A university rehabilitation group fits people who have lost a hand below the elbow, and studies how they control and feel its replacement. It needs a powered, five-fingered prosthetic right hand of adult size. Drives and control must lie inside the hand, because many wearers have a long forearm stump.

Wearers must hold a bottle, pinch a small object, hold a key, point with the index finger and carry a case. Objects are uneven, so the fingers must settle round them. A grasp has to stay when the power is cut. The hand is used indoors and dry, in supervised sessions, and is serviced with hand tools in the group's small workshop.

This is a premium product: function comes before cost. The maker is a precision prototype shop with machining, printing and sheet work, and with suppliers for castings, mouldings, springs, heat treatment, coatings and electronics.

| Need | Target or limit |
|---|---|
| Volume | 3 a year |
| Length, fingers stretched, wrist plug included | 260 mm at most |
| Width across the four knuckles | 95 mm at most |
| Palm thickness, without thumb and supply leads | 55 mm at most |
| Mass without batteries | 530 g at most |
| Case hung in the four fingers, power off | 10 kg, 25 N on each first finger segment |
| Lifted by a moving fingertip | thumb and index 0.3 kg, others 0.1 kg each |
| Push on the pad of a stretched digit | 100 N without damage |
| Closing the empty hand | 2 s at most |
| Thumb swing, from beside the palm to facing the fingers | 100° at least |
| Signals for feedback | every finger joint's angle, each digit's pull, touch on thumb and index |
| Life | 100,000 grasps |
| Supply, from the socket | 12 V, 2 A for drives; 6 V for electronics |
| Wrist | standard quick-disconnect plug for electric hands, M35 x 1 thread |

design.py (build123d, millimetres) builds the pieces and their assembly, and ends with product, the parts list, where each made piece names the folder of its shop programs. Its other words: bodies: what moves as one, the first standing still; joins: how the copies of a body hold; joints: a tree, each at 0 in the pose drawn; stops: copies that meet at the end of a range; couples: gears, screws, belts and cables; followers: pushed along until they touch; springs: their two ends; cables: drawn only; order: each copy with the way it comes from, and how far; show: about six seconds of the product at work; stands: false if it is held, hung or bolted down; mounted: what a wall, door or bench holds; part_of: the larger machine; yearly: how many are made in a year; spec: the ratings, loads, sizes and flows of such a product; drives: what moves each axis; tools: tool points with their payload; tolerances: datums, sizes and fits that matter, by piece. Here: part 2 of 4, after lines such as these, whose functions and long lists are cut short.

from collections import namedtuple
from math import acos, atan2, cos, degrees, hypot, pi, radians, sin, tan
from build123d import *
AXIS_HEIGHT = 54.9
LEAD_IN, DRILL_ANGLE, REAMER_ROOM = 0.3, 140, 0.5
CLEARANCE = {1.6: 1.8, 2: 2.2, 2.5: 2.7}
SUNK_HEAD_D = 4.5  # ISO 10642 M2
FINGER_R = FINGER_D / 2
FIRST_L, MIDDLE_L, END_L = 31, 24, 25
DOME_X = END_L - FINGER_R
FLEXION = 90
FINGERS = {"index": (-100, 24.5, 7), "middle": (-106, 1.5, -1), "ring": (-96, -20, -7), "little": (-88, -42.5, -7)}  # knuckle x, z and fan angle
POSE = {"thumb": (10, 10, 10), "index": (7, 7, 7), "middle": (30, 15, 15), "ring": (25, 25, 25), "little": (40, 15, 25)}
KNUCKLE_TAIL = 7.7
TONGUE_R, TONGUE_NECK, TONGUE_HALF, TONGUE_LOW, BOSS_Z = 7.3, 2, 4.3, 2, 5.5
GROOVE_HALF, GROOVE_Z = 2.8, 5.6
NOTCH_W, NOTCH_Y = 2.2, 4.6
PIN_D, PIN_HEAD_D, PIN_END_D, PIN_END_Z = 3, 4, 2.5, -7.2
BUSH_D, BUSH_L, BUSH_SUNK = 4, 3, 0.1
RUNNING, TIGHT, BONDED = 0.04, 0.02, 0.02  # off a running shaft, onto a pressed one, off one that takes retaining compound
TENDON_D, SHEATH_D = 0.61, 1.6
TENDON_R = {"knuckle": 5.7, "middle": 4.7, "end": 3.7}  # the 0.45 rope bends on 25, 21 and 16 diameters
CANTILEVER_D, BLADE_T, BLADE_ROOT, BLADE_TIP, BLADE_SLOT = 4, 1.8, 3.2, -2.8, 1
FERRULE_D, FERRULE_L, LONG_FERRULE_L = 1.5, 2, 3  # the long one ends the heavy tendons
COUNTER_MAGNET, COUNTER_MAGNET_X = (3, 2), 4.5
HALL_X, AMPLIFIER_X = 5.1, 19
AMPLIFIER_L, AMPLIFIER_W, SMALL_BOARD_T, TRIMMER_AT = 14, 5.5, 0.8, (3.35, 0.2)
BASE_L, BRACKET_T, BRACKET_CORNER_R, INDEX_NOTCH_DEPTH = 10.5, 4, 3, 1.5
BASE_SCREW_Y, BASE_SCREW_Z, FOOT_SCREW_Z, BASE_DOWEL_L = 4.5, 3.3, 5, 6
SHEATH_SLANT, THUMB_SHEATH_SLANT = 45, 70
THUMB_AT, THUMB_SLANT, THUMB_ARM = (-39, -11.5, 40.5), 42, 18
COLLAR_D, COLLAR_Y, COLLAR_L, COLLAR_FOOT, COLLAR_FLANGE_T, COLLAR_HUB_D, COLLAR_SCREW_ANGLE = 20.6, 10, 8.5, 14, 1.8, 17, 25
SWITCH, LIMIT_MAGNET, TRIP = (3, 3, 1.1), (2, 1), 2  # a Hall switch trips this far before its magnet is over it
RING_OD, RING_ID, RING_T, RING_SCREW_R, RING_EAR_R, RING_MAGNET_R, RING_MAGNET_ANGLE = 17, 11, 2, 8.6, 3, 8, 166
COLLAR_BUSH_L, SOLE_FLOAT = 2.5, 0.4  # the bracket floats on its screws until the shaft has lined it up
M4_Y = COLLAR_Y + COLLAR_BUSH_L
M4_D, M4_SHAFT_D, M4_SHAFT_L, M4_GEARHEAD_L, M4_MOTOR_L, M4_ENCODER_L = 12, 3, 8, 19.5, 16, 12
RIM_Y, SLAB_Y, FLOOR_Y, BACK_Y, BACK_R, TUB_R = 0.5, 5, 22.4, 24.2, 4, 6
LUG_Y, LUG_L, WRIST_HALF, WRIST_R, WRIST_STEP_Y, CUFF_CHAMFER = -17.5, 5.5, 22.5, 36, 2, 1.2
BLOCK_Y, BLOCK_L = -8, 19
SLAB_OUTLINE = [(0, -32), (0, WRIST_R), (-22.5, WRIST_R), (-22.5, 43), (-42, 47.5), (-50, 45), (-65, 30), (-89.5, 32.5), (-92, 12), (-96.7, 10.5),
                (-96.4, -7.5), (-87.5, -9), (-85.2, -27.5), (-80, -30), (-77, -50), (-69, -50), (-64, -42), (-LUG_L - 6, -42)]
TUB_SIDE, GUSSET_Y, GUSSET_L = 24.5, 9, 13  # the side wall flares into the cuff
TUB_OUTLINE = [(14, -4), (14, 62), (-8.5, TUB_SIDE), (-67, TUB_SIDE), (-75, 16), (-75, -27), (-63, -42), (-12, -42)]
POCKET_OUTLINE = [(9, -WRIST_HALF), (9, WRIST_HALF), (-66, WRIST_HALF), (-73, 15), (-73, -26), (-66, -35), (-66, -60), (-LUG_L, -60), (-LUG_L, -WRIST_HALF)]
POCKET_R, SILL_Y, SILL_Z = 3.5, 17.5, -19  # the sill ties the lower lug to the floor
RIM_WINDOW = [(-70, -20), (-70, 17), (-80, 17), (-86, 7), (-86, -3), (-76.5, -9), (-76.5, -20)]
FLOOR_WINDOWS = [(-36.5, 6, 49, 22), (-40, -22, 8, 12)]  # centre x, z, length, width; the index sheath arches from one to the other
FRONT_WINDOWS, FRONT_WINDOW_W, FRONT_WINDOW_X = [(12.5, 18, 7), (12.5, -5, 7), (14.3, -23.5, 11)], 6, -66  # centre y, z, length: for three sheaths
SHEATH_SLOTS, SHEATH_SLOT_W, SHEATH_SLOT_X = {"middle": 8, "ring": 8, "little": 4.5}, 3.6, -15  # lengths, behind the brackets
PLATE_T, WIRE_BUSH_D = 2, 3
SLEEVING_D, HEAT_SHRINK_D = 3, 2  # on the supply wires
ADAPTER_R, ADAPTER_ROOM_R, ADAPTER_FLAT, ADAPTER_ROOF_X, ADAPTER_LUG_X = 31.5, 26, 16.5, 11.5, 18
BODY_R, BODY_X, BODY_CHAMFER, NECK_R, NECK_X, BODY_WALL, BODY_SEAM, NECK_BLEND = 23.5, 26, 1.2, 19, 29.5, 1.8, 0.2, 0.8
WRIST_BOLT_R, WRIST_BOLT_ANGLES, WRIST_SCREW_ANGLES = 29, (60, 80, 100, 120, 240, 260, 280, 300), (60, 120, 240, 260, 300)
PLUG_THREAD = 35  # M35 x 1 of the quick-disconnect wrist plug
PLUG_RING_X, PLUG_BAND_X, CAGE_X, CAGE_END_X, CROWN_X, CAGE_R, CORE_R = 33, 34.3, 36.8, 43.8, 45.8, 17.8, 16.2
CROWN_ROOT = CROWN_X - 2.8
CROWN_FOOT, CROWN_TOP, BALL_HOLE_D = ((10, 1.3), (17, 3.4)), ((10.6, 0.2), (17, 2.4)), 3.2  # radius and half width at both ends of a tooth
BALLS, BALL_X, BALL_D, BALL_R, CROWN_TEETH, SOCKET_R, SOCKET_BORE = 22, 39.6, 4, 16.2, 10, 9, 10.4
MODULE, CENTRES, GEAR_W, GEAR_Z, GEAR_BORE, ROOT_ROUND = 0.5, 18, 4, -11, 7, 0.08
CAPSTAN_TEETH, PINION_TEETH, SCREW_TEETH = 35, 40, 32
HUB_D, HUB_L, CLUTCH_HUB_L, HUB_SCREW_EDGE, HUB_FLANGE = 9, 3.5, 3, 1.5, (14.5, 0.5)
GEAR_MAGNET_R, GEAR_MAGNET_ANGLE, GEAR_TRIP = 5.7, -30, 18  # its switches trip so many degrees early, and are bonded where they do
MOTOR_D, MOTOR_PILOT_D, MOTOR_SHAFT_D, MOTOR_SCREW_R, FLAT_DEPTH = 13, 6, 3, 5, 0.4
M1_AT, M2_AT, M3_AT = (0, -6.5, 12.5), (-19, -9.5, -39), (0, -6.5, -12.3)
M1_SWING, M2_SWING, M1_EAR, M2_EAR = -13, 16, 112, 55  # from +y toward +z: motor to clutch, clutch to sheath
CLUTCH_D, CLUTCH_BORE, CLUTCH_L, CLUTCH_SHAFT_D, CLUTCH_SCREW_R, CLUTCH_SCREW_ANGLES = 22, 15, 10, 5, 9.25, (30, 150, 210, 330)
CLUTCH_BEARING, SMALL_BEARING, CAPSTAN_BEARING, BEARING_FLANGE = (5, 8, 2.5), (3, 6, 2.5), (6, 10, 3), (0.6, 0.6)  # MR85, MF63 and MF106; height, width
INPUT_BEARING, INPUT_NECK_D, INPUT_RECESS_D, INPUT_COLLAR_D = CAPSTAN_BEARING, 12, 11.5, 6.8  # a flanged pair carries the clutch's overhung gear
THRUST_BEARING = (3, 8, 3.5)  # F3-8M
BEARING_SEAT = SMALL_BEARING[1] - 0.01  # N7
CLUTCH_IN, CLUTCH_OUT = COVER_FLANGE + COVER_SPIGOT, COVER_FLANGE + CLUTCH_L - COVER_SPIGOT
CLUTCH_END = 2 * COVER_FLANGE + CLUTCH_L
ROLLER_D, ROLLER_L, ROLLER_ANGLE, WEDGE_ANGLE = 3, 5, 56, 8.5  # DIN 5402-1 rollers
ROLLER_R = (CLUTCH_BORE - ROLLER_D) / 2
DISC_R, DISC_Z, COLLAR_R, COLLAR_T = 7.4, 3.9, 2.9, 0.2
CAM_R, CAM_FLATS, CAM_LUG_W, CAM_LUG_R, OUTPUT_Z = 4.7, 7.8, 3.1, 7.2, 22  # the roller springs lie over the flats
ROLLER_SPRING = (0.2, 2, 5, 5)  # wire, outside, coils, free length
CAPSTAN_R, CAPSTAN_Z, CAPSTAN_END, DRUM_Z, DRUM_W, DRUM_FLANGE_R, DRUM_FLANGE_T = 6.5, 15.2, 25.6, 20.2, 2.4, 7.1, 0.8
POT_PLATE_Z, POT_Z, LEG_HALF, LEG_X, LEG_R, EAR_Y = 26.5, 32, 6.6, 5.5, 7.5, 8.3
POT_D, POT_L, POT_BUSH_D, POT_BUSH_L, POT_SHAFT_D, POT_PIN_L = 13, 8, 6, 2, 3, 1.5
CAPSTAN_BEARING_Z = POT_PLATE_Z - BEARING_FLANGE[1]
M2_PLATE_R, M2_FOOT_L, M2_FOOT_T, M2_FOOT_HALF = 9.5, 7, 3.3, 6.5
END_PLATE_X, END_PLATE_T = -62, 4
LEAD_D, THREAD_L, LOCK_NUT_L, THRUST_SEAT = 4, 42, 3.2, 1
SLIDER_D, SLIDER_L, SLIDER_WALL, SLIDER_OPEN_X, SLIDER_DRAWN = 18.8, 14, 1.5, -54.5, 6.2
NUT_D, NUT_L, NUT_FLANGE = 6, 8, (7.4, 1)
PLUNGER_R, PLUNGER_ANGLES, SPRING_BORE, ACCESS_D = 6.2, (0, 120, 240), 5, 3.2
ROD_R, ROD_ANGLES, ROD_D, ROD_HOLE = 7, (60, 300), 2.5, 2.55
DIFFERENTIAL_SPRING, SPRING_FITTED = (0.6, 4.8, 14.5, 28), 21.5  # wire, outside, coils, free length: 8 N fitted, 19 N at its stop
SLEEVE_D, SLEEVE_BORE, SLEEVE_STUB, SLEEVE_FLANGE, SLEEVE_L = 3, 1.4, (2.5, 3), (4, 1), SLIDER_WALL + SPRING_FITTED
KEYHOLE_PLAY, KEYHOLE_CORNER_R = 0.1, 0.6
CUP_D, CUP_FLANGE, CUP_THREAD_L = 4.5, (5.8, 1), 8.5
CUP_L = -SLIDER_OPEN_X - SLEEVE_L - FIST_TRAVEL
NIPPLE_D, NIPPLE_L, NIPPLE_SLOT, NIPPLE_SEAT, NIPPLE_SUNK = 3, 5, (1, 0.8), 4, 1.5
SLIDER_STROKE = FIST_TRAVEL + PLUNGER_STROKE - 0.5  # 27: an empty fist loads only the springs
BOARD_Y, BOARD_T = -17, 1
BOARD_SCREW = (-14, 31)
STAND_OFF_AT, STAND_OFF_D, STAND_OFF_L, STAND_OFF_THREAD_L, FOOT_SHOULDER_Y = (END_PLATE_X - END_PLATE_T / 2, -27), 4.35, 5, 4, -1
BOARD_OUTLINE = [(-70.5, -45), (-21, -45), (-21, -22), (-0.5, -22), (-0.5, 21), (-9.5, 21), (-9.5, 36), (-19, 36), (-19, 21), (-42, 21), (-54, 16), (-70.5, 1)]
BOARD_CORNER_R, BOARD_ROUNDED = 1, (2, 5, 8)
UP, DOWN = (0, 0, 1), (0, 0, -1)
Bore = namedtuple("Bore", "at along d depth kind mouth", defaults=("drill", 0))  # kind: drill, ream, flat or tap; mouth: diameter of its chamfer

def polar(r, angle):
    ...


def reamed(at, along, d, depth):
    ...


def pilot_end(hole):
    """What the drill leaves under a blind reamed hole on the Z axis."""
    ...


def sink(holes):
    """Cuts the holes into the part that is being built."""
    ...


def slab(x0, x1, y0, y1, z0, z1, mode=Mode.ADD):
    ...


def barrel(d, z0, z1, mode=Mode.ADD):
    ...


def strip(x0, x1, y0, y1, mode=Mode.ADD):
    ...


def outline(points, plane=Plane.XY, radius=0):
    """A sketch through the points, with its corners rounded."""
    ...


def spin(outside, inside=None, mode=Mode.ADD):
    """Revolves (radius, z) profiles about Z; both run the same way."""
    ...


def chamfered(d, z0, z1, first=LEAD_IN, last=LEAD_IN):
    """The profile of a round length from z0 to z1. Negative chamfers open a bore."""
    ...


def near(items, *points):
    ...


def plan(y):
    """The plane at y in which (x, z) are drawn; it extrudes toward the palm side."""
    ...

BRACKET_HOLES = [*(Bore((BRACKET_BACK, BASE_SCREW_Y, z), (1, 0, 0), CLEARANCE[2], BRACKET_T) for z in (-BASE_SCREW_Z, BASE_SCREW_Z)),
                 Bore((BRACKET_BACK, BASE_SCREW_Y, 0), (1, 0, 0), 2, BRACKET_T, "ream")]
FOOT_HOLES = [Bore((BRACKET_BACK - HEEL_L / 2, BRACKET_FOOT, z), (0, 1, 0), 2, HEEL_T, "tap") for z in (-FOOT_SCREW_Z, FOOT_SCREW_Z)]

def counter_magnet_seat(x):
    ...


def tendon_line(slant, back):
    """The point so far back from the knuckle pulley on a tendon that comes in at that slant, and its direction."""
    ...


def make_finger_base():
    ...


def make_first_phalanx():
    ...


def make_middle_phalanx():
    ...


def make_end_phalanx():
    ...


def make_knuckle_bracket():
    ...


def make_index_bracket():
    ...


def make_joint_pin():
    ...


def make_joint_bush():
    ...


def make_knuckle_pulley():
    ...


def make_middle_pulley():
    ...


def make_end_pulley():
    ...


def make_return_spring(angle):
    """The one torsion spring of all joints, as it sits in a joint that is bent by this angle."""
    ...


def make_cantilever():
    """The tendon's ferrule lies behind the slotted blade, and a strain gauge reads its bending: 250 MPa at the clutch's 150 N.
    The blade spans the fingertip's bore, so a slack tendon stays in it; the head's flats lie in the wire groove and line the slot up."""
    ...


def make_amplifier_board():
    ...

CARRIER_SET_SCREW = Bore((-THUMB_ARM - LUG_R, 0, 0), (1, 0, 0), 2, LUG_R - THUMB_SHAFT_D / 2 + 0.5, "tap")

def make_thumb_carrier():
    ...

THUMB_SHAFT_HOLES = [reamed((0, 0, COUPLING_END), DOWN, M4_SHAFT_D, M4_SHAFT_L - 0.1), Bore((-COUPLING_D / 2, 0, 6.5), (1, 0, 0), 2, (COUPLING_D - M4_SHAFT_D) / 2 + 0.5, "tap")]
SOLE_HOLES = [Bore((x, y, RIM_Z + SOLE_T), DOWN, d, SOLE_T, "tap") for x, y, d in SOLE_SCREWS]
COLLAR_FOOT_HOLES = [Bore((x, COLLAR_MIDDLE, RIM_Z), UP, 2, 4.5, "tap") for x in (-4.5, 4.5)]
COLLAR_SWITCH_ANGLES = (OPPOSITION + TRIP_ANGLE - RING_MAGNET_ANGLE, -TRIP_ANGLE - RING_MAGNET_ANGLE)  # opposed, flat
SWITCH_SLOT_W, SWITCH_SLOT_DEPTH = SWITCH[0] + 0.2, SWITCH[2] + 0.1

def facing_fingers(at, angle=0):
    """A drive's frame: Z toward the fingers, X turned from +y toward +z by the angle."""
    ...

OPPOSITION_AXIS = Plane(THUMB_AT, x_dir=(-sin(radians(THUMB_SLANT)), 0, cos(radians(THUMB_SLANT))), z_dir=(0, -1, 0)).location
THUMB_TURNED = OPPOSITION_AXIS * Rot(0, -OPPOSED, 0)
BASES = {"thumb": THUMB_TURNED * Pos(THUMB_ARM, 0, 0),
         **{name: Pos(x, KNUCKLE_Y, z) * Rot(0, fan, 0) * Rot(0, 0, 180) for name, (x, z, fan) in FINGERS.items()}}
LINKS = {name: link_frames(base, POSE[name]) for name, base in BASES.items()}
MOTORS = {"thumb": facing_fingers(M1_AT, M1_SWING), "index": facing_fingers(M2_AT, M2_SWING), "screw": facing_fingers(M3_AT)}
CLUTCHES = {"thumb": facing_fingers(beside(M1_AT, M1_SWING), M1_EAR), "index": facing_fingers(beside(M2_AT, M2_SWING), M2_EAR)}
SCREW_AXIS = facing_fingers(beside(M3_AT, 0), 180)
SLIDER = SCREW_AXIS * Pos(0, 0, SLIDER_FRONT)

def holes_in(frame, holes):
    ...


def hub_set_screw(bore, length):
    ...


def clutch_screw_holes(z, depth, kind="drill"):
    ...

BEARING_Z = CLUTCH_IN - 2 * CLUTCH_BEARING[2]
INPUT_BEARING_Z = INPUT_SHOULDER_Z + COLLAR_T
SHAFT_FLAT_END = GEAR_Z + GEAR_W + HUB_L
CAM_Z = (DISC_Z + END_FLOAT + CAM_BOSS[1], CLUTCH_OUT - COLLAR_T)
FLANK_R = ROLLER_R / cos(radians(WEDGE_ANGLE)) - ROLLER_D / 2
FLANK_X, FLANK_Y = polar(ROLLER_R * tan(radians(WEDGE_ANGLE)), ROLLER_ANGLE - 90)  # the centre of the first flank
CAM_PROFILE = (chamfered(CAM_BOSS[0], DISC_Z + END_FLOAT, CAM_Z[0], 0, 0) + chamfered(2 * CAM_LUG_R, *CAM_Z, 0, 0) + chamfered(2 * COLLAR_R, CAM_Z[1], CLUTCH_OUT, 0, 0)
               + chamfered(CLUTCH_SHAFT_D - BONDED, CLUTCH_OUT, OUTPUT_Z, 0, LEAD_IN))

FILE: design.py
def make_clutch_cam():
    """A pull on the tendon wedges two rollers between its flanks and the ring."""
    with BuildPart() as cam:
        spin(CAM_PROFILE)
        with BuildSketch(mode=Mode.PRIVATE) as relief:
            Circle(CAM_R + 0.1)
            with BuildSketch(mode=Mode.SUBTRACT):
                for y, mode in ((FLANK_Y, Mode.ADD), (-FLANK_Y, Mode.INTERSECT)):
                    with Locations((0, y)):
                        SlotCenterToCenter(2 * FLANK_X, 2 * FLANK_R, mode=mode)
                Rectangle(CLUTCH_BORE, CAM_FLATS, mode=Mode.INTERSECT)
        with BuildSketch(Plane.XY.offset(CAM_Z[0])) as waste:
            Circle(CLUTCH_BORE)
            Circle(CAM_R, mode=Mode.SUBTRACT)
            Rectangle(2 * CLUTCH_BORE + 2, CAM_LUG_W, mode=Mode.SUBTRACT)
            fillet(waste.vertices().sort_by_distance((0, 0, 0))[:5].filter_by(lambda v: abs(v.Y) > 1), 1.1)
            add(relief.sketch)
        extrude(amount=CAM_Z[1] - CAM_Z[0], mode=Mode.SUBTRACT)
        slab(-3, 3, CLUTCH_SHAFT_D / 2 - FLAT_DEPTH, 3, CAPSTAN_Z, OUTPUT_Z, Mode.SUBTRACT)
    return cam.part


ROLLER_PROFILE = chamfered(ROLLER_D, 0, ROLLER_L)
ROLLER_Z = (DISC_Z + CLUTCH_OUT - ROLLER_L) / 2


def make_roller():
    with BuildPart() as roller:
        spin(ROLLER_PROFILE)
    return roller.part


def coil(outside, wire, length):
    with BuildPart() as spring:
        barrel(outside, 0, length)
        barrel(outside - 2 * wire, 0, length, Mode.SUBTRACT)
    return spring.part


ROLLER_GAP = 2 * ROLLER_R * cos(radians(ROLLER_ANGLE)) - ROLLER_D


def make_roller_spring():
    return coil(ROLLER_SPRING[1], ROLLER_SPRING[0], ROLLER_GAP)


DRUM = (DRUM_Z - DRUM_W / 2, DRUM_Z + DRUM_W / 2)
CAPSTAN_TIP = CAPSTAN_BEARING_Z + CAPSTAN_BEARING[2]
DRUM_D = round(2 * CAPSTAN_R - TENDON_D, 1)
CAPSTAN_OUTSIDE = (chamfered(HUB_D, CAPSTAN_Z, DRUM[0] - DRUM_FLANGE_T, LEAD_IN, 0) + chamfered(2 * DRUM_FLANGE_R, DRUM[0] - DRUM_FLANGE_T, DRUM[0], 0, 0)
                   + chamfered(DRUM_D, *DRUM, 0, 0) + chamfered(2 * DRUM_FLANGE_R, DRUM[1], DRUM[1] + DRUM_FLANGE_T, 0, 0)
                   + chamfered(HUB_D, DRUM[1] + DRUM_FLANGE_T, CAPSTAN_END, 0, 0) + chamfered(CAPSTAN_BEARING[0] + 1, CAPSTAN_END, CAPSTAN_BEARING_Z, 0, 0)
                   + chamfered(CAPSTAN_BEARING[0] - BONDED, CAPSTAN_BEARING_Z, CAPSTAN_TIP, 0, LEAD_IN))
CAPSTAN_SCREW_Z = (17, 23.9)
ANCHOR_X, ANCHOR_Y, ANCHOR_Z = -4.5, -1.2, DRUM_Z - 0.4  # the tendon's ferrule sits in a hole across the drum
CAPSTAN_BORES = [reamed((0, 0, CAPSTAN_Z), UP, CLUTCH_SHAFT_D, OUTPUT_Z - CAPSTAN_Z), Bore((0, 0, CAPSTAN_Z), UP, POT_SHAFT_D, CAPSTAN_TIP - CAPSTAN_Z, "ream")]
CAPSTAN_HOLES = [*(Bore((0, HUB_D / 2, z), (0, -1, 0), 2, (HUB_D - d) / 2 + 0.5, "tap") for z, d in zip(CAPSTAN_SCREW_Z, (CLUTCH_SHAFT_D, POT_SHAFT_D))),
                 Bore((ANCHOR_X, -5.2, ANCHOR_Z), (0, 1, 0), FERRULE_D + 0.1, 5.2 + ANCHOR_Y, "flat"), Bore((ANCHOR_X, 5, ANCHOR_Z), (0, -1, 0), 0.8, 5 - ANCHOR_Y)]


def make_capstan():
    with BuildPart() as capstan:
        spin(CAPSTAN_OUTSIDE)
        sink(CAPSTAN_BORES + CAPSTAN_HOLES)
        pilot_end(CAPSTAN_BORES[0])
    return capstan.part


POT_SEAT = Bore((0, 0, POT_Z), DOWN, POT_BUSH_D, POT_BUSH_L, "tap")
CAPSTAN_BEARING_SEAT = Bore((0, 0, POT_PLATE_Z), UP, CAPSTAN_BEARING[1], CAPSTAN_TIP - POT_PLATE_Z + 0.1, "ream", CAPSTAN_BEARING[1] + 0.4)  # H7
LEG_HOLES = clutch_screw_holes(CLUTCH_END, 4.6, "tap")
EAR_HOLES = [Bore((CLUTCH_D / 2, CAPSTAN_R, DRUM_Z), (-1, 0, 0), SHEATH_D + 0.1, 3, "flat"), Bore((CLUTCH_D / 2, CAPSTAN_R, DRUM_Z), (-1, 0, 0), 1, CLUTCH_D / 2 - LEG_X)]


def make_pot_bracket():
    """It bridges the capstan, carries its outer bearing and the potentiometer, and its ear takes the end of the sheath."""
    with BuildPart() as bracket:
        with BuildSketch(Plane.XY.offset(CLUTCH_END)):
            Circle(CLUTCH_D / 2)
            Rectangle(CLUTCH_D + 1, 2 * LEG_HALF, mode=Mode.INTERSECT)
            strip(LEG_X, CLUTCH_D / 2, 0, EAR_Y)
        extrude(amount=POT_Z - CLUTCH_END)
        barrel(2 * LEG_R, CLUTCH_END, POT_PLATE_Z, Mode.SUBTRACT)
        slab(-LEG_X, LEG_X, -12, 12, CLUTCH_END, POT_PLATE_Z, Mode.SUBTRACT)
        sink([POT_SEAT, CAPSTAN_BEARING_SEAT] + LEG_HOLES + EAR_HOLES)
        pilot_end(CAPSTAN_BEARING_SEAT)
    return bracket.part


POT_PINS = [(x, -3.6) for x in (-2.54, 0, 2.54)]


def make_filter_board():
    with BuildPart() as board:
        barrel(POT_D, 0, SMALL_BOARD_T)
        sink([Bore((*pin, 0), UP, 0.8, SMALL_BOARD_T) for pin in POT_PINS])
    return board.part


MOTOR_MOUNT = [Bore((0, 0, -PLATE_T), UP, MOTOR_PILOT_D, PLATE_T, "ream"), *(Bore((x, 0, -PLATE_T), UP, CLEARANCE[1.6], PLATE_T) for x in (-MOTOR_SCREW_R, MOTOR_SCREW_R))]
CLUTCH_MOUNT = [Bore((0, 0, -PLATE_T), UP, INPUT_NECK_D, PLATE_T, "ream"), *clutch_screw_holes(-PLATE_T, PLATE_T)]
M2_CLUTCH_Y, M2_CLUTCH_Z = CLUTCHES["index"].position.Y, CLUTCHES["index"].position.Z
M2_PLATE_HOLES = holes_in(MOTORS["index"], MOTOR_MOUNT) + holes_in(CLUTCHES["index"], CLUTCH_MOUNT)
M2_FOOT_HOLES = [Bore((M2_AT[0] + 4.5, FLOOR_Y, M2_CLUTCH_Z + dz), (0, -1, 0), 2, M2_FOOT_T, "tap") for dz in (-3.5, 3.5)]


def make_index_plate():
    with BuildPart() as plate:
        with BuildSketch(Plane.YZ.offset(M2_AT[0])):
            with Locations((M2_AT[1] + 1, M2_AT[2] - 0.5)):
                Circle(M2_PLATE_R - 1)
            with Locations((M2_CLUTCH_Y, M2_CLUTCH_Z)):
                Circle(CLUTCH_D / 2 + 0.2)
            with Locations(Pos(M2_AT[1], M2_AT[2]) * Rot(0, 0, M2_SWING)):
                strip(1, CENTRES, -8.5, 7)
            strip(M2_CLUTCH_Y, FLOOR_Y, M2_CLUTCH_Z - M2_FOOT_HALF, M2_CLUTCH_Z + M2_FOOT_HALF)
        extrude(amount=PLATE_T)
        slab(M2_AT[0], M2_AT[0] + M2_FOOT_L, FLOOR_Y - M2_FOOT_T, FLOOR_Y, M2_CLUTCH_Z - M2_FOOT_HALF, M2_CLUTCH_Z + M2_FOOT_HALF)
        sink(M2_PLATE_HOLES + M2_FOOT_HOLES)
    return plate.part


# ---------------------------------------------------------------- three-finger drive

THRUST_Z = THRUST_SEAT - END_PLATE_X - THRUST_BEARING[2]  # the tendons pull the screw's lock nut onto the thrust bearing
SCREW_SHOULDERS = (BEARING_FLANGE[1], THRUST_Z - 0.1)
SCREW_TIP = END_PLATE_T - END_PLATE_X
THREAD_START = SCREW_SHOULDERS[1] - THREAD_L
LEAD_SCREW_PROFILE = (chamfered(3, GEAR_Z, SCREW_SHOULDERS[0], LEAD_IN, 0) + chamfered(LEAD_D, *SCREW_SHOULDERS, 0, 0.4)
                      + chamfered(PIN_D - RUNNING, SCREW_SHOULDERS[1], SCREW_TIP, 0, LEAD_IN))


def make_lead_screw():
    with BuildPart() as screw:
        spin(LEAD_SCREW_PROFILE)
        slab(1.5 - FLAT_DEPTH, 3, -3, 3, GEAR_Z, SHAFT_FLAT_END, Mode.SUBTRACT)
    return screw.part


NUT_PROFILE = chamfered(NUT_D + 1.5 * TIGHT, NUT_FLANGE[1] - NUT_L, 0, LEAD_IN, 0) + chamfered(NUT_FLANGE[0], 0, NUT_FLANGE[1], 0, 0)


def make_lead_nut():
    with BuildPart() as nut:
        spin(NUT_PROFILE)
        Hole(LEAD_D / 2)
    return nut.part


SLIDER_PROFILE = chamfered(SLIDER_D, -SLIDER_L, 0)
SLIDER_MAGNET_HOLE = Bore((-SLIDER_D / 2, 0, 2.5 - SLIDER_L), (1, 0, 0), 2, 1.1, "flat")
SLIDER_BORE = reamed((0, 0, 0), DOWN, NUT_D, SLIDER_L)
SLIDER_HOLES = [*(Bore((*polar(PLUNGER_R, angle), -SLIDER_L), UP, SPRING_BORE, SLIDER_L - SLIDER_WALL, "flat") for angle in PLUNGER_ANGLES),
                *(Bore((*polar(ROD_R, angle), -SLIDER_L), UP, ROD_HOLE, SLIDER_L, "ream") for angle in ROD_ANGLES)]
KEYHOLES = [(x - FLAT_DEPTH / 2, y) for x, y in (polar(PLUNGER_R, angle) for angle in PLUNGER_ANGLES)]


def make_slider():
    """Its three keyholes take the flats of the plungers, which so stand still while their nipples are set."""
    with BuildPart() as slider:
        spin(SLIDER_PROFILE)
        sink([SLIDER_BORE, SLIDER_MAGNET_HOLE] + SLIDER_HOLES)
        with BuildSketch():
            with Locations(*KEYHOLES):
                RectangleRounded(SLEEVE_D - FLAT_DEPTH + KEYHOLE_PLAY, SLEEVE_D + KEYHOLE_PLAY, KEYHOLE_CORNER_R)
        extrude(amount=-SLIDER_WALL, mode=Mode.SUBTRACT)
    return slider.part


def make_differential_spring():
    return coil(DIFFERENTIAL_SPRING[1], DIFFERENTIAL_SPRING[0], SPRING_FITTED)


CUP_PROFILE = chamfered(CUP_D, -CUP_L, -CUP_FLANGE[1], 0.1, 0) + chamfered(CUP_FLANGE[0], -CUP_FLANGE[1], 0, 0, 0)
CUP_BORES = [Bore((0, 0, -CUP_L), UP, NIPPLE_D, CUP_THREAD_L, "tap"), Bore((0, 0, 0), DOWN, SLEEVE_STUB[0], CUP_L - CUP_THREAD_L, "ream", SLEEVE_STUB[0] + 0.2)]

SLEEVE_PROFILE = (chamfered(SLEEVE_STUB[0] + TIGHT, -SLEEVE_STUB[1], 0, 0.2, 0) + chamfered(SLEEVE_D, 0, SLEEVE_L, 0, 0)
                  + chamfered(SLEEVE_FLANGE[0], SLEEVE_L, SLEEVE_L + SLEEVE_FLANGE[1], 0, 0.2))
SLEEVE_WAY = Bore((0, 0, -SLEEVE_STUB[1]), UP, SLEEVE_BORE, SLEEVE_STUB[1] + SLEEVE_L + SLEEVE_FLANGE[1])
NIPPLE_PROFILE = chamfered(NIPPLE_D, NIPPLE_L, 0, LEAD_IN, 0)
NIPPLE_BORES = [Bore((0, 0, 0), UP, FERRULE_D + 0.1, NIPPLE_SEAT, "flat"), Bore((0, 0, 0), UP, 0.8, NIPPLE_L)]
NIPPLE_Z = NIPPLE_SUNK - SLEEVE_L - CUP_L
NIPPLE_FERRULE_Z = NIPPLE_Z + NIPPLE_SEAT - LONG_FERRULE_L


def make_spring_cup():
    """Its flange carries the spring and stops the plunger on the slider; its barrel holds the nipple, and ends the finger's travel on the wrist plate."""
    with BuildPart() as cup:
        spin(CUP_PROFILE)
        sink(CUP_BORES)
    return cup.part


def make_plunger_sleeve():
    """It slides in the slider and guides the spring, whose preload its flange holds; the tendon runs through it."""
    with BuildPart() as sleeve:
        spin(SLEEVE_PROFILE)
        slab(SLEEVE_D / 2 - FLAT_DEPTH, 3, -3, 3, -SLEEVE_STUB[1], SLEEVE_L, Mode.SUBTRACT)
        sink([SLEEVE_WAY])
    return sleeve.part


def make_tendon_nipple():
    """A hollow grub screw with the tendon's ferrule under its slot. A straight driver reaches it through the wrist plate, and sets the tendon's length over 3 mm."""
    with BuildPart() as nipple:
        spin(NIPPLE_PROFILE)
        slab(-NIPPLE_SLOT[0] / 2, NIPPLE_SLOT[0] / 2, -NIPPLE_D, NIPPLE_D, 0, NIPPLE_SLOT[1], Mode.SUBTRACT)
        sink(NIPPLE_BORES)
    return nipple.part


END_PLATE_OUTLINE = [(FLOOR_Y, -23), (FLOOR_Y, -1.5), (1, -1.5), (-3, -6), (-3, -18), (-9, -24), (BOARD_Y + STAND_OFF_L, -24), (BOARD_Y + STAND_OFF_L, -30),
                     (FOOT_SHOULDER_Y, -30), (FOOT_SHOULDER_Y, -23)]
STAND_OFF_HOLE = Bore((STAND_OFF_AT[0], FOOT_SHOULDER_Y, STAND_OFF_AT[1]), (0, -1, 0), CLEARANCE[2], FOOT_SHOULDER_Y - BOARD_Y - STAND_OFF_L)
END_PLATE_HOLES = holes_in(SCREW_AXIS, [
    Bore((0, 0, -END_PLATE_X), UP, BUSH_D, END_PLATE_T, "ream"), Bore((0, 0, -END_PLATE_X), UP, THRUST_BEARING[1] + 0.2, THRUST_SEAT, "flat"),
    *(reamed((*polar(ROD_R, angle), -END_PLATE_X), UP, ROD_HOLE, END_PLATE_T) for angle in ROD_ANGLES),
    *(Bore((*polar(PLUNGER_R, angle), -END_PLATE_X), UP, 1, END_PLATE_T) for angle in PLUNGER_ANGLES)])
END_PLATE_SEATS = holes_in(SCREW_AXIS, [Bore((*polar(PLUNGER_R, angle), END_PLATE_T - END_PLATE_X), DOWN, SHEATH_D + 0.1, 2.5, "flat") for angle in PLUNGER_ANGLES])
END_FOOT_HOLES = [Bore((END_PLATE_X - END_PLATE_T / 2, FLOOR_Y, M3_AT[2] + dz), (0, -1, 0), 2, 4, "tap") for dz in (-3, 3)]


def make_end_plate():
    """It takes the screw's thrust and the three sheaths, and its foot is screwed to a stand-off under the main board."""
    with BuildPart() as plate:
        with BuildSketch(Plane.YZ.offset(END_PLATE_X)) as face:
            add(outline(END_PLATE_OUTLINE))
            fillet(near(face.vertices(), *(END_PLATE_OUTLINE[k] for k in (4, 5, 9))), 1.6)
        extrude(amount=END_PLATE_T, dir=(-1, 0, 0))
        sink(END_PLATE_HOLES + END_PLATE_SEATS + END_FOOT_HOLES + [STAND_OFF_HOLE])
    return plate.part


# ---------------------------------------------------------------- frame and wrist

def wrist_holes(x, depth, kind="drill"):
    return [Bore((x, *polar(WRIST_BOLT_R, angle)), (-1, 0, 0), 2.5 if kind == "tap" else CLEARANCE[2.5], depth, kind) for angle in WRIST_BOLT_ANGLES]


def from_the_back(holes, y):
    """Countersunk holes through the frame, for screws into these tapped ones."""
    return [Bore((hole.at[0], y, hole.at[2]), (0, -1, 0), CLEARANCE[2], y - hole.at[1], "drill", SUNK_HEAD_D) for hole in holes]


FINGER_SCREW_HOLES = from_the_back([hole for name in FINGERS for hole in holes_in(BASES[name], FOOT_HOLES)], SLAB_Y)
THUMB_SCREW_HOLES = from_the_back(holes_in(OPPOSITION_AXIS, COLLAR_FOOT_HOLES), SLAB_Y)
SOLE_SCREW_HOLES = holes_in(OPPOSITION_AXIS, [Bore((*hole.at[:2], THUMB_AT[1] - SLAB_Y), UP, hole.d + SOLE_FLOAT, SLAB_Y - RIM_Y) for hole in SOLE_HOLES])
FLOOR_SCREW_HOLES = from_the_back(M2_FOOT_HOLES + END_FOOT_HOLES, BACK_Y)
FRAME_WRIST_HOLES = [hole for hole, angle in zip(wrist_holes(0, LUG_L + 2.3, "tap"), WRIST_BOLT_ANGLES) if angle in WRIST_SCREW_ANGLES]
BOARD_SCREW_HOLE = Bore((BOARD_SCREW[0], BLOCK_Y, BOARD_SCREW[1]), (0, 1, 0), 2, 5, "tap")
SLAB_HOLES = holes_in(BASES["index"], [Bore(tendon_line(SHEATH_SLANT, 19)[0], (*polar(-1, SHEATH_SLANT), 0), 3, 9.5)])  # the index sheath comes in line with its seat
WALL_HOLES = [Bore((x, y, TUB_SIDE), DOWN, d, TUB_SIDE - WRIST_HALF) for x, y, d in ((-DRUM_Z, 12, 6), (-14, 9.5, WIRE_BUSH_D))]  # for the thumb's sheath and the wires of its limit switches
SUPPLY_HOLE = Bore((-10, BACK_Y, -24), (0, -1, 0), 6, BACK_Y - FLOOR_Y)
DRIVER_HOLE = Bore((STAND_OFF_AT[0], BACK_Y, STAND_OFF_AT[1]), (0, -1, 0), 4.5, BACK_Y - FLOOR_Y)  # to the board's second screw


def make_frame():
    with BuildPart() as frame:
        extrude(outline(TUB_OUTLINE, plan(BACK_Y), TUB_R), BACK_Y - SLAB_Y)
        fillet(frame.faces().sort_by(Axis.Y)[-1].edges(), BACK_R)
        extrude(outline(SLAB_OUTLINE, plan(SLAB_Y), 2), SLAB_Y - RIM_Y)
        split(bisect_by=Plane.YZ.offset(-LUG_L), keep=Keep.BOTTOM)
        with BuildSketch(Plane.YZ):
            strip(GUSSET_Y, 40, TUB_SIDE, 40)
            Circle(ADAPTER_R, mode=Mode.SUBTRACT)
        extrude(amount=-GUSSET_L, mode=Mode.SUBTRACT)
        with BuildSketch(Plane.YZ) as cuff:
            Circle(WRIST_R)
            step_edge = [(WRIST_STEP_Y, WRIST_R - CUFF_CHAMFER), (WRIST_STEP_Y - CUFF_CHAMFER, WRIST_R), (40, 40)]
            add(outline(step_edge + [(y, -z) for y, z in step_edge[::-1]]), mode=Mode.SUBTRACT)
            Circle(ADAPTER_R)
            strip(LUG_Y, BACK_Y, -40, 40, Mode.INTERSECT)
        extrude(amount=-LUG_L)
        with BuildSketch(Plane.YZ):
            add(cuff.sketch_local)
            strip(BLOCK_Y, SLAB_Y, WRIST_HALF, 40, Mode.INTERSECT)
        extrude(amount=-BLOCK_L)
        with BuildSketch(plan(FLOOR_Y)) as pocket:
            add(outline(POCKET_OUTLINE))
            fillet(near(pocket.vertices(), *POCKET_OUTLINE[2:5]), POCKET_R)
        extrude(amount=50, mode=Mode.SUBTRACT)
        with BuildSketch(Plane.YZ):
            add(cuff.sketch_local)
            strip(SILL_Y, BACK_Y, -WRIST_HALF, SILL_Z, Mode.INTERSECT)
        extrude(amount=-LUG_L)
        with BuildSketch(plan(SLAB_Y)):
            add(outline(RIM_WINDOW, radius=2.5))
            for name, length in SHEATH_SLOTS.items():
                x, z, fan = FINGERS[name]
                with Locations(Pos(x, z) * Rot(0, 0, -fan) * Pos(length / 2 - SHEATH_SLOT_X, 0)):
                    SlotOverall(length, SHEATH_SLOT_W)
        extrude(amount=SLAB_Y - RIM_Y, mode=Mode.SUBTRACT)
        with BuildSketch(Plane.YZ.offset(FRONT_WINDOW_X)):
            for y, z, length in FRONT_WINDOWS:
                with Locations((y, z)):
                    SlotOverall(length, FRONT_WINDOW_W, 90)
        extrude(amount=-10, mode=Mode.SUBTRACT)
        with BuildSketch(plan(BACK_Y)):
            for x, z, length, width in FLOOR_WINDOWS:
                with Locations((x, z)):
                    RectangleRounded(length, width, POCKET_R)
        extrude(amount=BACK_Y - FLOOR_Y, mode=Mode.SUBTRACT)
        sink(FINGER_SCREW_HOLES + THUMB_SCREW_HOLES + SOLE_SCREW_HOLES + FLOOR_SCREW_HOLES + FRAME_WRIST_HOLES + SLAB_HOLES + WALL_HOLES + [BOARD_SCREW_HOLE, SUPPLY_HOLE, DRIVER_HOLE])
    return frame.part


WIRE_HOLES = [Bore((PLATE_T, y, z), (-1, 0, 0), d, PLATE_T) for y, z, d in ((-15, 2.5, 2), (-15, 10, 2), (-15, 17.5, 2), (-0.7, 20.4, WIRE_BUSH_D))]
ACCESS_HOLES = holes_in(SCREW_AXIS, [Bore((*polar(PLUNGER_R, angle), -PLATE_T), UP, ACCESS_D, PLATE_T) for angle in PLUNGER_ANGLES])  # to the nipples
WRIST_PLATE_HOLES = (holes_in(MOTORS["thumb"], MOTOR_MOUNT) + holes_in(MOTORS["screw"], MOTOR_MOUNT) + holes_in(CLUTCHES["thumb"], CLUTCH_MOUNT)
                     + holes_in(SCREW_AXIS, [Bore((0, 0, -PLATE_T), UP, BEARING_SEAT, PLATE_T, "ream"), *(Bore((*polar(ROD_R, angle), -PLATE_T), UP, ROD_HOLE, PLATE_T, "ream") for angle in ROD_ANGLES)])
                     + wrist_holes(PLATE_T, PLATE_T) + WIRE_HOLES + ACCESS_HOLES)


def make_wrist_plate():
    with BuildPart() as plate:
        with BuildSketch(Plane.YZ) as face:
            Circle(ADAPTER_R)
            strip(LUG_Y, BACK_Y, -40, 40, Mode.INTERSECT)
            chamfer(face.vertices().group_by(Axis.X)[0], 1.5)
        extrude(amount=PLATE_T)
        sink(WRIST_PLATE_HOLES)
    return plate.part


ADAPTER_OUTSIDE = [(ADAPTER_R, PLATE_T), (ADAPTER_R, ADAPTER_LUG_X), (BODY_R, ADAPTER_LUG_X), (BODY_R, BODY_X - BODY_CHAMFER), (BODY_R - BODY_CHAMFER, BODY_X),
                   (NECK_R, BODY_X), (NECK_R, NECK_X)]
ADAPTER_INSIDE = [(ADAPTER_ROOM_R, PLATE_T), (ADAPTER_ROOM_R, ADAPTER_ROOF_X), (BODY_R - BODY_WALL, ADAPTER_ROOF_X), (BODY_R - BODY_WALL, BODY_X - BODY_WALL),
                  (PLUG_THREAD / 2, BODY_X - BODY_WALL), (PLUG_THREAD / 2, NECK_X)]
ADAPTER_HOLES = [hole._replace(mouth=hole.d + 2 * LEAD_IN) for hole in wrist_holes(ADAPTER_LUG_X, ADAPTER_LUG_X - PLATE_T)]


def make_wrist_adapter():
    with BuildPart() as adapter:
        with BuildSketch() as section:
            add(outline([(x, r) for r, x in ADAPTER_OUTSIDE + ADAPTER_INSIDE[::-1]]))
            fillet(near(section.vertices(), (BODY_X, NECK_R)), NECK_BLEND)
        revolve(axis=Axis.X)
        with BuildSketch(Plane.YZ) as shape:
            Circle(ADAPTER_R)
            Rectangle(2 * ADAPTER_FLAT, 80, mode=Mode.INTERSECT)
            fillet(shape.vertices().filter_by(lambda v: abs(v.Y) > 20), 1.5)
            Circle(BODY_R + BODY_SEAM)
            fillet(shape.vertices().filter_by(lambda v: 10 < abs(v.Y) < 20), 3)
        extrude(amount=NECK_X, mode=Mode.INTERSECT)
        sink(ADAPTER_HOLES)
    return adapter.part


def make_main_board():
    with BuildPart() as board:
        with BuildSketch() as face:
            Polygon(*BOARD_OUTLINE, align=None)
            fillet(near(face.vertices(), *(BOARD_OUTLINE[k] for k in BOARD_ROUNDED)), BOARD_CORNER_R)
            with Locations(BOARD_SCREW):
                Circle(CLEARANCE[2] / 2, mode=Mode.SUBTRACT)
        extrude(amount=BOARD_T)
    return board.part


REST_L, REST_W, REST_T = 5, 4, 4  # bonded under the board, they bear on the motors


def make_board_rest():
    with BuildPart() as rest:
        slab(0, REST_L, 0, REST_W, 0, REST_T)
    return rest.part


SPACER_PROFILE = chamfered(4.5, 0, BLOCK_Y - BOARD_Y, 0.2, 0.2)
SPACER_BORE = Bore((0, 0, 0), UP, CLEARANCE[2], BLOCK_Y - BOARD_Y)


def make_board_spacer():
    with BuildPart() as spacer:
        spin(SPACER_PROFILE)
        sink([SPACER_BORE])
    return spacer.part


# ---------------------------------------------------------------- bought parts

def hex_socket(across, z, depth):
    with BuildSketch(Plane.XY.offset(z)) as socket:
        RegularPolygon(across / 2, 6, major_radius=False)
    extrude(socket.sketch, -depth, mode=Mode.SUBTRACT)


def shank(d, length):
    return chamfered(d, -length, 0, 0.12 * d, 0)


def make_pan_screw(d, length):
    """ISO 1580, slotted."""
    head = 0.65 * d
    with BuildPart() as screw:
        spin(shank(d, length) + [(d, 0), (d, head)])
        fillet(screw.faces().sort_by(Axis.Z)[-1].edges(), 0.35 * d)
        slab(-d, d, -0.13 * d, 0.13 * d, head / 2, head, Mode.SUBTRACT)
    return screw.part


def make_cap_screw(d, length):
    """ISO 4762."""
    head, key = {1.6: (3, 1.5), 2: (3.8, 1.5), 3: (5.5, 2.5)}[d]
    with BuildPart() as screw:
        spin(shank(d, length) + chamfered(head, 0, d, 0, 0.1))
        hex_socket(key, d, 0.55 * d)
    return screw.part


def make_lock_nut():
    """ISO 4032 M4."""
    with BuildPart() as nut:
        with BuildSketch():
            RegularPolygon(3.5, 6, major_radius=False)
            Circle(LEAD_D / 2, mode=Mode.SUBTRACT)
        extrude(amount=LOCK_NUT_L)
    return nut.part


def make_sunk_screw(length):
    """ISO 10642 M2."""
    with BuildPart() as screw:
        spin(shank(2, length)[:2] + [(1, -1.24), (2.24, 0)])
        hex_socket(1.3, 0, 0.85)
    return screw.part


def make_set_screw(d, length):
    """ISO 4026."""
    with BuildPart() as screw:
        spin(shank(d, length))
        hex_socket(0.45 * d, 0, 0.39 * length)
    return screw.part


def make_dowel(d, length):
    """ISO 2338."""
    with BuildPart() as dowel:
        spin(chamfered(d, 0, length, 0.1 * d, 0.1 * d))
    return dowel.part


def make_disc_magnet(d, length):
    with BuildPart() as magnet:
        spin(chamfered(d, 0, length, 0.15, 0.15))
    return magnet.part


def make_thrust_race(bore, start, end):
    with BuildPart() as race:
        spin(chamfered(THRUST_BEARING[1], start, end, 0.1, 0.1), chamfered(bore, start, end, 0, 0))
    return race.part


def make_inner_ring(size):
    with BuildPart() as ring:
        spin(chamfered(size[0] + 1.2, 0, size[2], 0, 0), chamfered(size[0], 0, size[2], 0, 0))
    return ring.part


def make_outer_ring(size, flanged=False):
    with BuildPart() as ring:
        barrel(size[1], 0, size[2])
        if flanged:
            barrel(size[1] + 2 * BEARING_FLANGE[0], 0, BEARING_FLANGE[1])
        barrel(size[0] + 1.3, 0, size[2], Mode.SUBTRACT)
    return ring.part


def cans(d, lengths, z=0):
    """Gearhead, motor and encoder in a row, with the seams between them."""
    for length in lengths:
        spin(chamfered(d, z, z + length, 0.2, 0.2))
        z += length
    return z


def motor_terminals(z):
    for y in (-3, 3):
        slab(-0.6, 0.6, y - 0.15, y + 0.15, z, z + 1.2)


MOTOR_THREADS = [Bore((x, 0, 0), UP, 1.6, 3.5) for x in (-MOTOR_SCREW_R, MOTOR_SCREW_R)]


def make_gearmotor(lengths):
    with BuildPart() as motor:
        motor_terminals(cans(MOTOR_D, lengths))
        barrel(MOTOR_PILOT_D - RUNNING / 2, -PLATE_T, 0)
        sink(MOTOR_THREADS + [Bore((0, 0, -PLATE_T), UP, MOTOR_SHAFT_D + RUNNING, PLATE_T + 6)])
    return motor.part


def make_gearmotor_shaft():
    with BuildPart() as shaft:
        spin(chamfered(MOTOR_SHAFT_D, GEAR_Z, 6))
        slab(MOTOR_SHAFT_D / 2 - FLAT_DEPTH, 3, -3, 3, GEAR_Z, SHAFT_FLAT_END, Mode.SUBTRACT)
    return shaft.part


def make_opposition_motor():
    with BuildPart() as motor:
        cans(M4_D, (M4_GEARHEAD_L, M4_MOTOR_L))
        sink([Bore((0, 0, 0), UP, M4_SHAFT_D + RUNNING, 5)])
    return motor.part


def make_opposition_encoder():
    with BuildPart() as encoder:
        cans(M4_D, (M4_ENCODER_L,), M4_GEARHEAD_L + M4_MOTOR_L)
    return encoder.part


def make_opposition_shaft():
    with BuildPart() as shaft:
        spin(chamfered(M4_SHAFT_D, -M4_SHAFT_L, 5, 0.2, 0.2))
        slab(-2, FLAT_DEPTH - M4_SHAFT_D / 2, -2, 2, -M4_SHAFT_L, -1, Mode.SUBTRACT)
    return shaft.part


def make_potentiometer():
    with BuildPart() as pot:
        cans(POT_D, (POT_L,))
        barrel(POT_BUSH_D, -POT_BUSH_L, 0)
        with Locations(*POT_PINS):
            barrel(0.7, POT_L, POT_L + POT_PIN_L + SMALL_BOARD_T + 0.5)
        sink([Bore((0, 0, -POT_BUSH_L), UP, POT_SHAFT_D + RUNNING, POT_BUSH_L + 4)])
    return pot.part


def make_pot_shaft():
    """Round, so that it can be set to mid travel before its screw is tightened."""
    with BuildPart() as shaft:
        spin(chamfered(POT_SHAFT_D, OUTPUT_Z + 0.5 - POT_Z, 4))
    return shaft.part


def make_block(length, width, height):
    with BuildPart() as block:
        Box(length, width, height, align=(Align.CENTER, Align.CENTER, Align.MIN))
    return block.part


def make_hall_sensor():
    """A SOT-23 sensor on its carrier."""
    with BuildPart() as sensor:
        slab(-3, 3, -2.6, 2.6, 0, 0.2)
        slab(-1.5, 1.5, -0.7, 0.7, 0.2, 1.1)
    return sensor.part


def make_trimmer():
    with BuildPart() as trimmer:
        slab(-1.8, 1.8, -1.7, 1.7, 0, 0.7)
        barrel(3, 0.7, 1.2)
        slab(-1.2, 1.2, -0.25, 0.25, 0.9, 1.2, Mode.SUBTRACT)
    return trimmer.part


def make_stand_off():
    with BuildPart() as stand_off:
        spin(chamfered(STAND_OFF_D, 0, STAND_OFF_L, 0, 0.2))
        barrel(2, STAND_OFF_L - STAND_OFF_THREAD_L, STAND_OFF_L, Mode.SUBTRACT)
    return stand_off.part


def make_grommet():
    with BuildPart() as grommet:
        wall = -SUPPLY_HOLE.depth
        spin(chamfered(7.5, wall - 1, wall, 0.5, 0) + chamfered(SUPPLY_HOLE.d, wall, 0, 0, 0) + chamfered(7.5, 0, 1, 0, 0.5), chamfered(3.4, wall - 1, 1, 0, 0))
    return grommet.part


def make_cable_tie():
    with BuildPart() as tie:
        barrel(SLEEVING_D + 1.6, 0, 2)
        slab(-1.5, 1.5, SLEEVING_D / 2, 4.3, 0, 2)
        barrel(SLEEVING_D, 0, 2, Mode.SUBTRACT)
    return tie.part


def make_wire_bead():
    with BuildPart() as bead:
        slab(-1, 1, -2.7, 2.7, 0, FINGER_R - GROOVE_Z)
        fillet(bead.faces().sort_by(Axis.Z)[-1].edges(), 0.5)
        slab(-1, 1, -2.1, 2.1, 0, 1.4, Mode.SUBTRACT)
    return bead.part


def make_wire_bush():
    with BuildPart() as bush:
        spin(chamfered(WIRE_BUSH_D, -PLATE_T, 0, 0.2, 0) + chamfered(4, 0, 0.5, 0, 0), chamfered(2.3, -PLATE_T, 0.5, 0, 0))
    return bush.part


def make_ferrule(rope, length):
    with BuildPart() as ferrule:
        spin(chamfered(FERRULE_D, 0, length, 0, 0), chamfered(rope + RUNNING, 0, length, 0, 0))
    return ferrule.part


def make_plug_body():
    """Threaded ring, ball race and crown of the quick-disconnect wrist plug."""
    with BuildPart() as body:
        spin([(PLUG_THREAD / 2, BODY_X - BODY_WALL), (PLUG_THREAD / 2, NECK_X), (NECK_R, NECK_X), (NECK_R, PLUG_RING_X - 0.4), (NECK_R - 0.4, PLUG_RING_X), (16.6, PLUG_RING_X),
              (16.6, PLUG_BAND_X), (CAGE_R, PLUG_BAND_X), (CAGE_R, CAGE_X), (CORE_R, CAGE_X), (CORE_R, CROWN_ROOT)],
             [(15, BODY_X - BODY_WALL), (15, PLUG_RING_X), (SOCKET_R, PLUG_RING_X), (SOCKET_R, PLUG_BAND_X), (13.5, PLUG_BAND_X), (13.5, CROWN_ROOT)])
        with Locations(*(Rot(0, 0, angle) for angle in (15, 105, 195, 285))):
            slab(NECK_R - 1.2, NECK_R + 1, -2, 2, PLUG_RING_X - 2.2, PLUG_RING_X, Mode.SUBTRACT)
        with Locations((0, 0, BALL_X)), PolarLocations(BALL_R, BALLS, -3):
            Sphere(BALL_D / 2, rotation=(0, 90, 0))
        with BuildPart(mode=Mode.PRIVATE) as tooth:
            loft([outline([*ends, *((r, -half) for r, half in ends[::-1])], Plane.XY.offset(z)) for ends, z in ((CROWN_FOOT, CROWN_ROOT), (CROWN_TOP, CROWN_X))])
            spin(chamfered(2 * CORE_R - 0.2, CROWN_ROOT, CROWN_X, 0, 0.5), mode=Mode.INTERSECT)
        with PolarLocations(0, CROWN_TEETH, 18):
            add(tooth.part)
    return body.part


def make_plug_cage():
    with BuildPart() as cage:
        spin(chamfered(2 * CAGE_R, CAGE_X, CAGE_END_X, 0, 0), chamfered(2 * CORE_R, CAGE_X, CAGE_END_X, 0, 0))
        fillet(cage.faces().sort_by(Axis.Z)[-1].outer_wire().edges(), 0.9)
        with Locations((0, 0, BALL_X)), PolarLocations(BALL_R, BALLS, -3):
            Sphere(BALL_D / 2 + 0.03, rotation=(0, 90, 0), mode=Mode.SUBTRACT)
            Cylinder(BALL_HOLE_D / 2, BALL_D, rotation=(0, 90, 0), mode=Mode.SUBTRACT)
    return cage.part


def make_plug_seal():
    with BuildPart() as seal:
        with Locations((0, 0, (PLUG_RING_X + PLUG_BAND_X) / 2)):
            Torus(17.25, 0.65)
    return seal.part


def make_plug_socket():
    with BuildPart() as socket:
        spin([(SOCKET_R, BODY_X), (SOCKET_R, PLUG_BAND_X), (13.5, PLUG_BAND_X), (13.5, CROWN_ROOT), (SOCKET_R, CROWN_ROOT), (SOCKET_R, CROWN_X - 0.5)],
             [(0, BODY_X), (0, BODY_X + 2), (SOCKET_BORE / 2, BODY_X + 2), (SOCKET_BORE / 2, CROWN_X - 2), (7.7, CROWN_X - 2), (7.7, CROWN_X - 0.5)])
    return socket.part


def make_plug_insert():
    with BuildPart() as insert:
        spin(chamfered(15.4, CROWN_X - 2, CROWN_X - 0.7, 0, 0), chamfered(SOCKET_BORE, CROWN_X - 2, CROWN_X - 0.7, 0, -0.5))
    return insert.part


# ---------------------------------------------------------------- where the copies stand

HAND = Pos(0, 0, AXIS_HEIGHT)
FLIP = Rot(180, 0, 0)
DIGITS = list(LINKS)
SENSING = DIGITS[:2]
ON_X = Plane((0, 0, 0), x_dir=(0, -1, 0), z_dir=(1, 0, 0)).location
ON_Y = Plane((0, 0, 0), x_dir=(1, 0, 0), z_dir=(0, 1, 0)).location


def mouth(hole, out=0):
    """Where a screw stands that goes into this hole, so far out from its mouth."""
    return Plane(Vector(hole.at) - Vector(hole.along) * out, z_dir=-Vector(hole.along)).location


def on_digits(link, place=Pos(), digits=DIGITS):
    return [LINKS[digit][link] * place for digit in digits]


def at_joints(place=Pos()):
    """At all 15 bending joints, digit by digit, on the phalanx that moves."""
    return [frame * place for digit in DIGITS for frame in LINKS[digit][1:]]


def at_tongues(place=Pos()):
    """At the same joints, on the link that stands."""
    return [frame * Pos(length, 0, 0) * place for digit in DIGITS for frame, length in zip(LINKS[digit], (0, FIRST_L, MIDDLE_L))]


ANGLES = [angle for digit in DIGITS for angle in POSE[digit]]


def springs_at(angle):
    return [place for place, bent in zip(at_tongues(), ANGLES) if bent == angle]


def in_clutches(*places):
    return [frame * place for frame in CLUTCHES.values() for place in places]


def gear_place(frame, turn=0):
    return frame * Pos(0, 0, GEAR_Z) * Rot(0, 0, turn)


def in_plungers(z):
    return [SLIDER * Pos(*polar(PLUNGER_R, angle), z) for angle in PLUNGER_ANGLES]


FAR_COVER = Pos(0, 0, CLUTCH_END) * FLIP

CLUTCH_BEARINGS = in_clutches(*(FAR_COVER * Pos(0, 0, BEARING_Z + k * CLUTCH_BEARING[2]) for k in (0, 1)))
INPUT_BEARINGS = in_clutches(Pos(0, 0, INPUT_BEARING_Z), Pos(0, 0, CLUTCH_IN) * FLIP)
SCREW_BEARING = SCREW_AXIS * Pos(0, 0, SCREW_SHOULDERS[0]) * FLIP
THRUST = SCREW_AXIS * Pos(0, 0, THRUST_Z)
PLUNGER_CUPS = in_plungers(-SLEEVE_L)
GEARING = sum(TENDON_R.values()) / CAPSTAN_R  # degrees of the capstan for one in each of the three joints
MAGNET_OPEN = FLEXION * GEARING / 2
MAGNET_ANGLES = [MAGNET_OPEN - POSE[name][0] * GEARING for name in SENSING]
MOTOR_SHAFTS = [*(MOTORS[name] * Rot(0, 0, angle - GEAR_MAGNET_ANGLE) for name, angle in zip(SENSING, MAGNET_ANGLES)), MOTORS["screw"] * Rot(0, 0, 90)]
MOTOR_HUBS = [gear_place(frame) for frame in (*MOTOR_SHAFTS, SCREW_AXIS)]
CLUTCH_HUBS = [gear_place(frame) for frame in CLUTCHES.values()]
MOTOR_GEARS = [gear_place(MOTORS[name], angle) for name, angle in zip(SENSING, MAGNET_ANGLES)]
CLUTCH_GEARS = [gear_place(facing_fingers(CLUTCHES[name].position, swing + 180), 180 / CAPSTAN_TEETH - angle) for name, swing, angle in zip(SENSING, (M1_SWING, M2_SWING), MAGNET_ANGLES)]
OPPOSITION_MOTOR = OPPOSITION_AXIS * Pos(0, M4_Y, 0) * ON_Y
THUMB_SHAFT = THUMB_TURNED * ON_Y
MAGNET_RING = THUMB_TURNED * Pos(0, FINGER_R, 0) * ON_Y
BOARD = Pos(0, BOARD_Y, 0) * Plane.XZ.location
CONNECTOR, CONNECTOR_X = (2.4, 5.2, 1.4), -KNUCKLE_TAIL - 1.5
GROMMET = Pos(SUPPLY_HOLE.at) * ON_Y
LIMIT_SWITCHES = [*(MOTORS[name] * Rot(0, 0, side * (MAGNET_OPEN + GEAR_TRIP)) * Pos(GEAR_MAGNET_R, 0, -PLATE_T) * FLIP for name in SENSING for side in (-1, 1)),
                  *(Pos(SLIDER_OPEN_X - SLIDER_MAGNET_HOLE.at[2] + x, FLOOR_Y, M3_AT[2]) * Plane.XZ.location for x in (-TRIP, SLIDER_STROKE + TRIP)),
                  *(OPPOSITION_AXIS * Rot(0, -angle, 0) * Pos(RING_MAGNET_R, COLLAR_Y + SWITCH_SLOT_DEPTH, 0) * ON_Y * FLIP for angle in COLLAR_SWITCH_ANGLES)]
SET_SCREWS = [*(place * mouth(hub_set_screw(MOTOR_SHAFT_D, HUB_L), -0.4) for place in MOTOR_HUBS),
              *in_clutches(mouth(CAPSTAN_HOLES[1]))]
SHORT_SET_SCREWS = [*(place * mouth(hub_set_screw(CLUTCH_SHAFT_D, CLUTCH_HUB_L), -0.4) for place in CLUTCH_HUBS), *in_clutches(mouth(CAPSTAN_HOLES[0], -0.4)),
                    BASES["thumb"] * mouth(CARRIER_SET_SCREW, -0.4), THUMB_SHAFT * mouth(THUMB_SHAFT_HOLES[1], -0.4)]
BUSHES = [*(place * side * Pos(0, 0, face - BUSH_SUNK - BUSH_L) for place in at_tongues() for side, face in ((Pos(), TONGUE_HALF), (FLIP, BOSS_Z))), SCREW_AXIS * Pos(0, 0, SCREW_TIP) * FLIP]
BEHIND_BLADE = Pos(DOME_X + BLADE_T / 2, 0, 0) * ON_X
FERRULES = [*on_digits(3, BEHIND_BLADE, SENSING), *in_clutches(Pos(ANCHOR_X, ANCHOR_Y, ANCHOR_Z) * ON_Y * FLIP)]
LONG_FERRULES = [*on_digits(3, BEHIND_BLADE, DIGITS[2:]), *in_plungers(NIPPLE_FERRULE_Z)]

if __name__ == "__main__":
    def put(piece, *places):
        return [HAND * place * piece for place in places]

    assembly = Compound(children=[
        HAND * make_frame(),  # Frame-1
        HAND * make_wrist_plate(),  # Wrist plate-1
        HAND * make_wrist_adapter(),  # Wrist adapter-1
        *put(make_pan_screw(2.5, 25), *(mouth(hole) for hole, angle in zip(ADAPTER_HOLES, WRIST_BOLT_ANGLES) if angle in WRIST_SCREW_ANGLES)),  # Wrist screw
        HAND * ON_X * make_plug_body(),  # Wrist plug-1
        HAND * ON_X * make_plug_cage(),  # Plug ball cage-1
        HAND * ON_X * make_plug_seal(),  # Plug seal-1
        HAND * ON_X * make_plug_socket(),  # Plug socket-1
        HAND * ON_X * make_plug_insert(),  # Plug insulator-1
        *put(make_index_bracket(), BASES["index"]),  # Index bracket
        *put(make_knuckle_bracket(), *on_digits(0, digits=DIGITS[2:])),  # Knuckle bracket
        *put(make_sunk_screw(8), *(mouth(hole) for hole in FINGER_SCREW_HOLES)),  # Bracket screw
        *put(make_finger_base(), *on_digits(0, digits=FINGERS)),  # Finger base
        *put(make_dowel(2, BASE_DOWEL_L), *on_digits(0, Pos(-BASE_L - BASE_DOWEL_L / 2, BASE_SCREW_Y, 0) * ON_X, FINGERS)),  # Base dowel
        *put(make_pan_screw(2, 8), *(BASES[name] * mouth(hole) for name in FINGERS for hole in BRACKET_HOLES[:2])),  # Base screw
        *put(make_thumb_carrier(), BASES["thumb"]),  # Thumb carrier
        *put(make_first_phalanx(), *on_digits(1)),  # First phalanx
        *put(make_middle_phalanx(), *on_digits(2)),  # Middle phalanx
        *put(make_end_phalanx(), *on_digits(3)),  # End phalanx
        *put(make_joint_pin(), *at_joints()),  # Joint pin
        *put(make_joint_bush(), *BUSHES),  # Joint bush
        *put(make_knuckle_pulley(), *at_tongues()[0::3]),  # Knuckle pulley
        *put(make_middle_pulley(), *at_tongues()[1::3]),  # Middle pulley
        *put(make_end_pulley(), *at_tongues()[2::3]),  # End pulley
        *put(make_return_spring(7), *springs_at(7)),  # Return spring at 7
        *put(make_return_spring(10), *springs_at(10)),  # Return spring at 10
        *put(make_return_spring(15), *springs_at(15)),  # Return spring at 15
        *put(make_return_spring(25), *springs_at(25)),  # Return spring at 25
        *put(make_return_spring(30), *springs_at(30)),  # Return spring at 30
        *put(make_return_spring(40), *springs_at(40)),  # Return spring at 40
        *put(make_block(2, 2, 1.5), *at_tongues(Pos(0, NOTCH_Y, TONGUE_HALF - 1.1) * ON_Y)),  # Joint magnet
        *put(make_disc_magnet(*COUNTER_MAGNET), *at_tongues(mouth(counter_magnet_seat(0), -counter_magnet_seat(0).depth))),  # Counter magnet
        *put(make_hall_sensor(), *at_joints(Pos(HALL_X, 0, GROOVE_Z))),  # Angle sensor
        *put(make_amplifier_board(), *on_digits(1, Pos(AMPLIFIER_X, 0, GROOVE_Z))),  # Amplifier board
        *put(make_trimmer(), *on_digits(1, Pos(AMPLIFIER_X, 0, GROOVE_Z) * Pos(*TRIMMER_AT, SMALL_BOARD_T + 0.06) * Rot(0, 0, 90))),  # Offset trimmer
        *put(make_cantilever(), *on_digits(3, Pos(DOME_X, 0, 0))),  # Cantilever
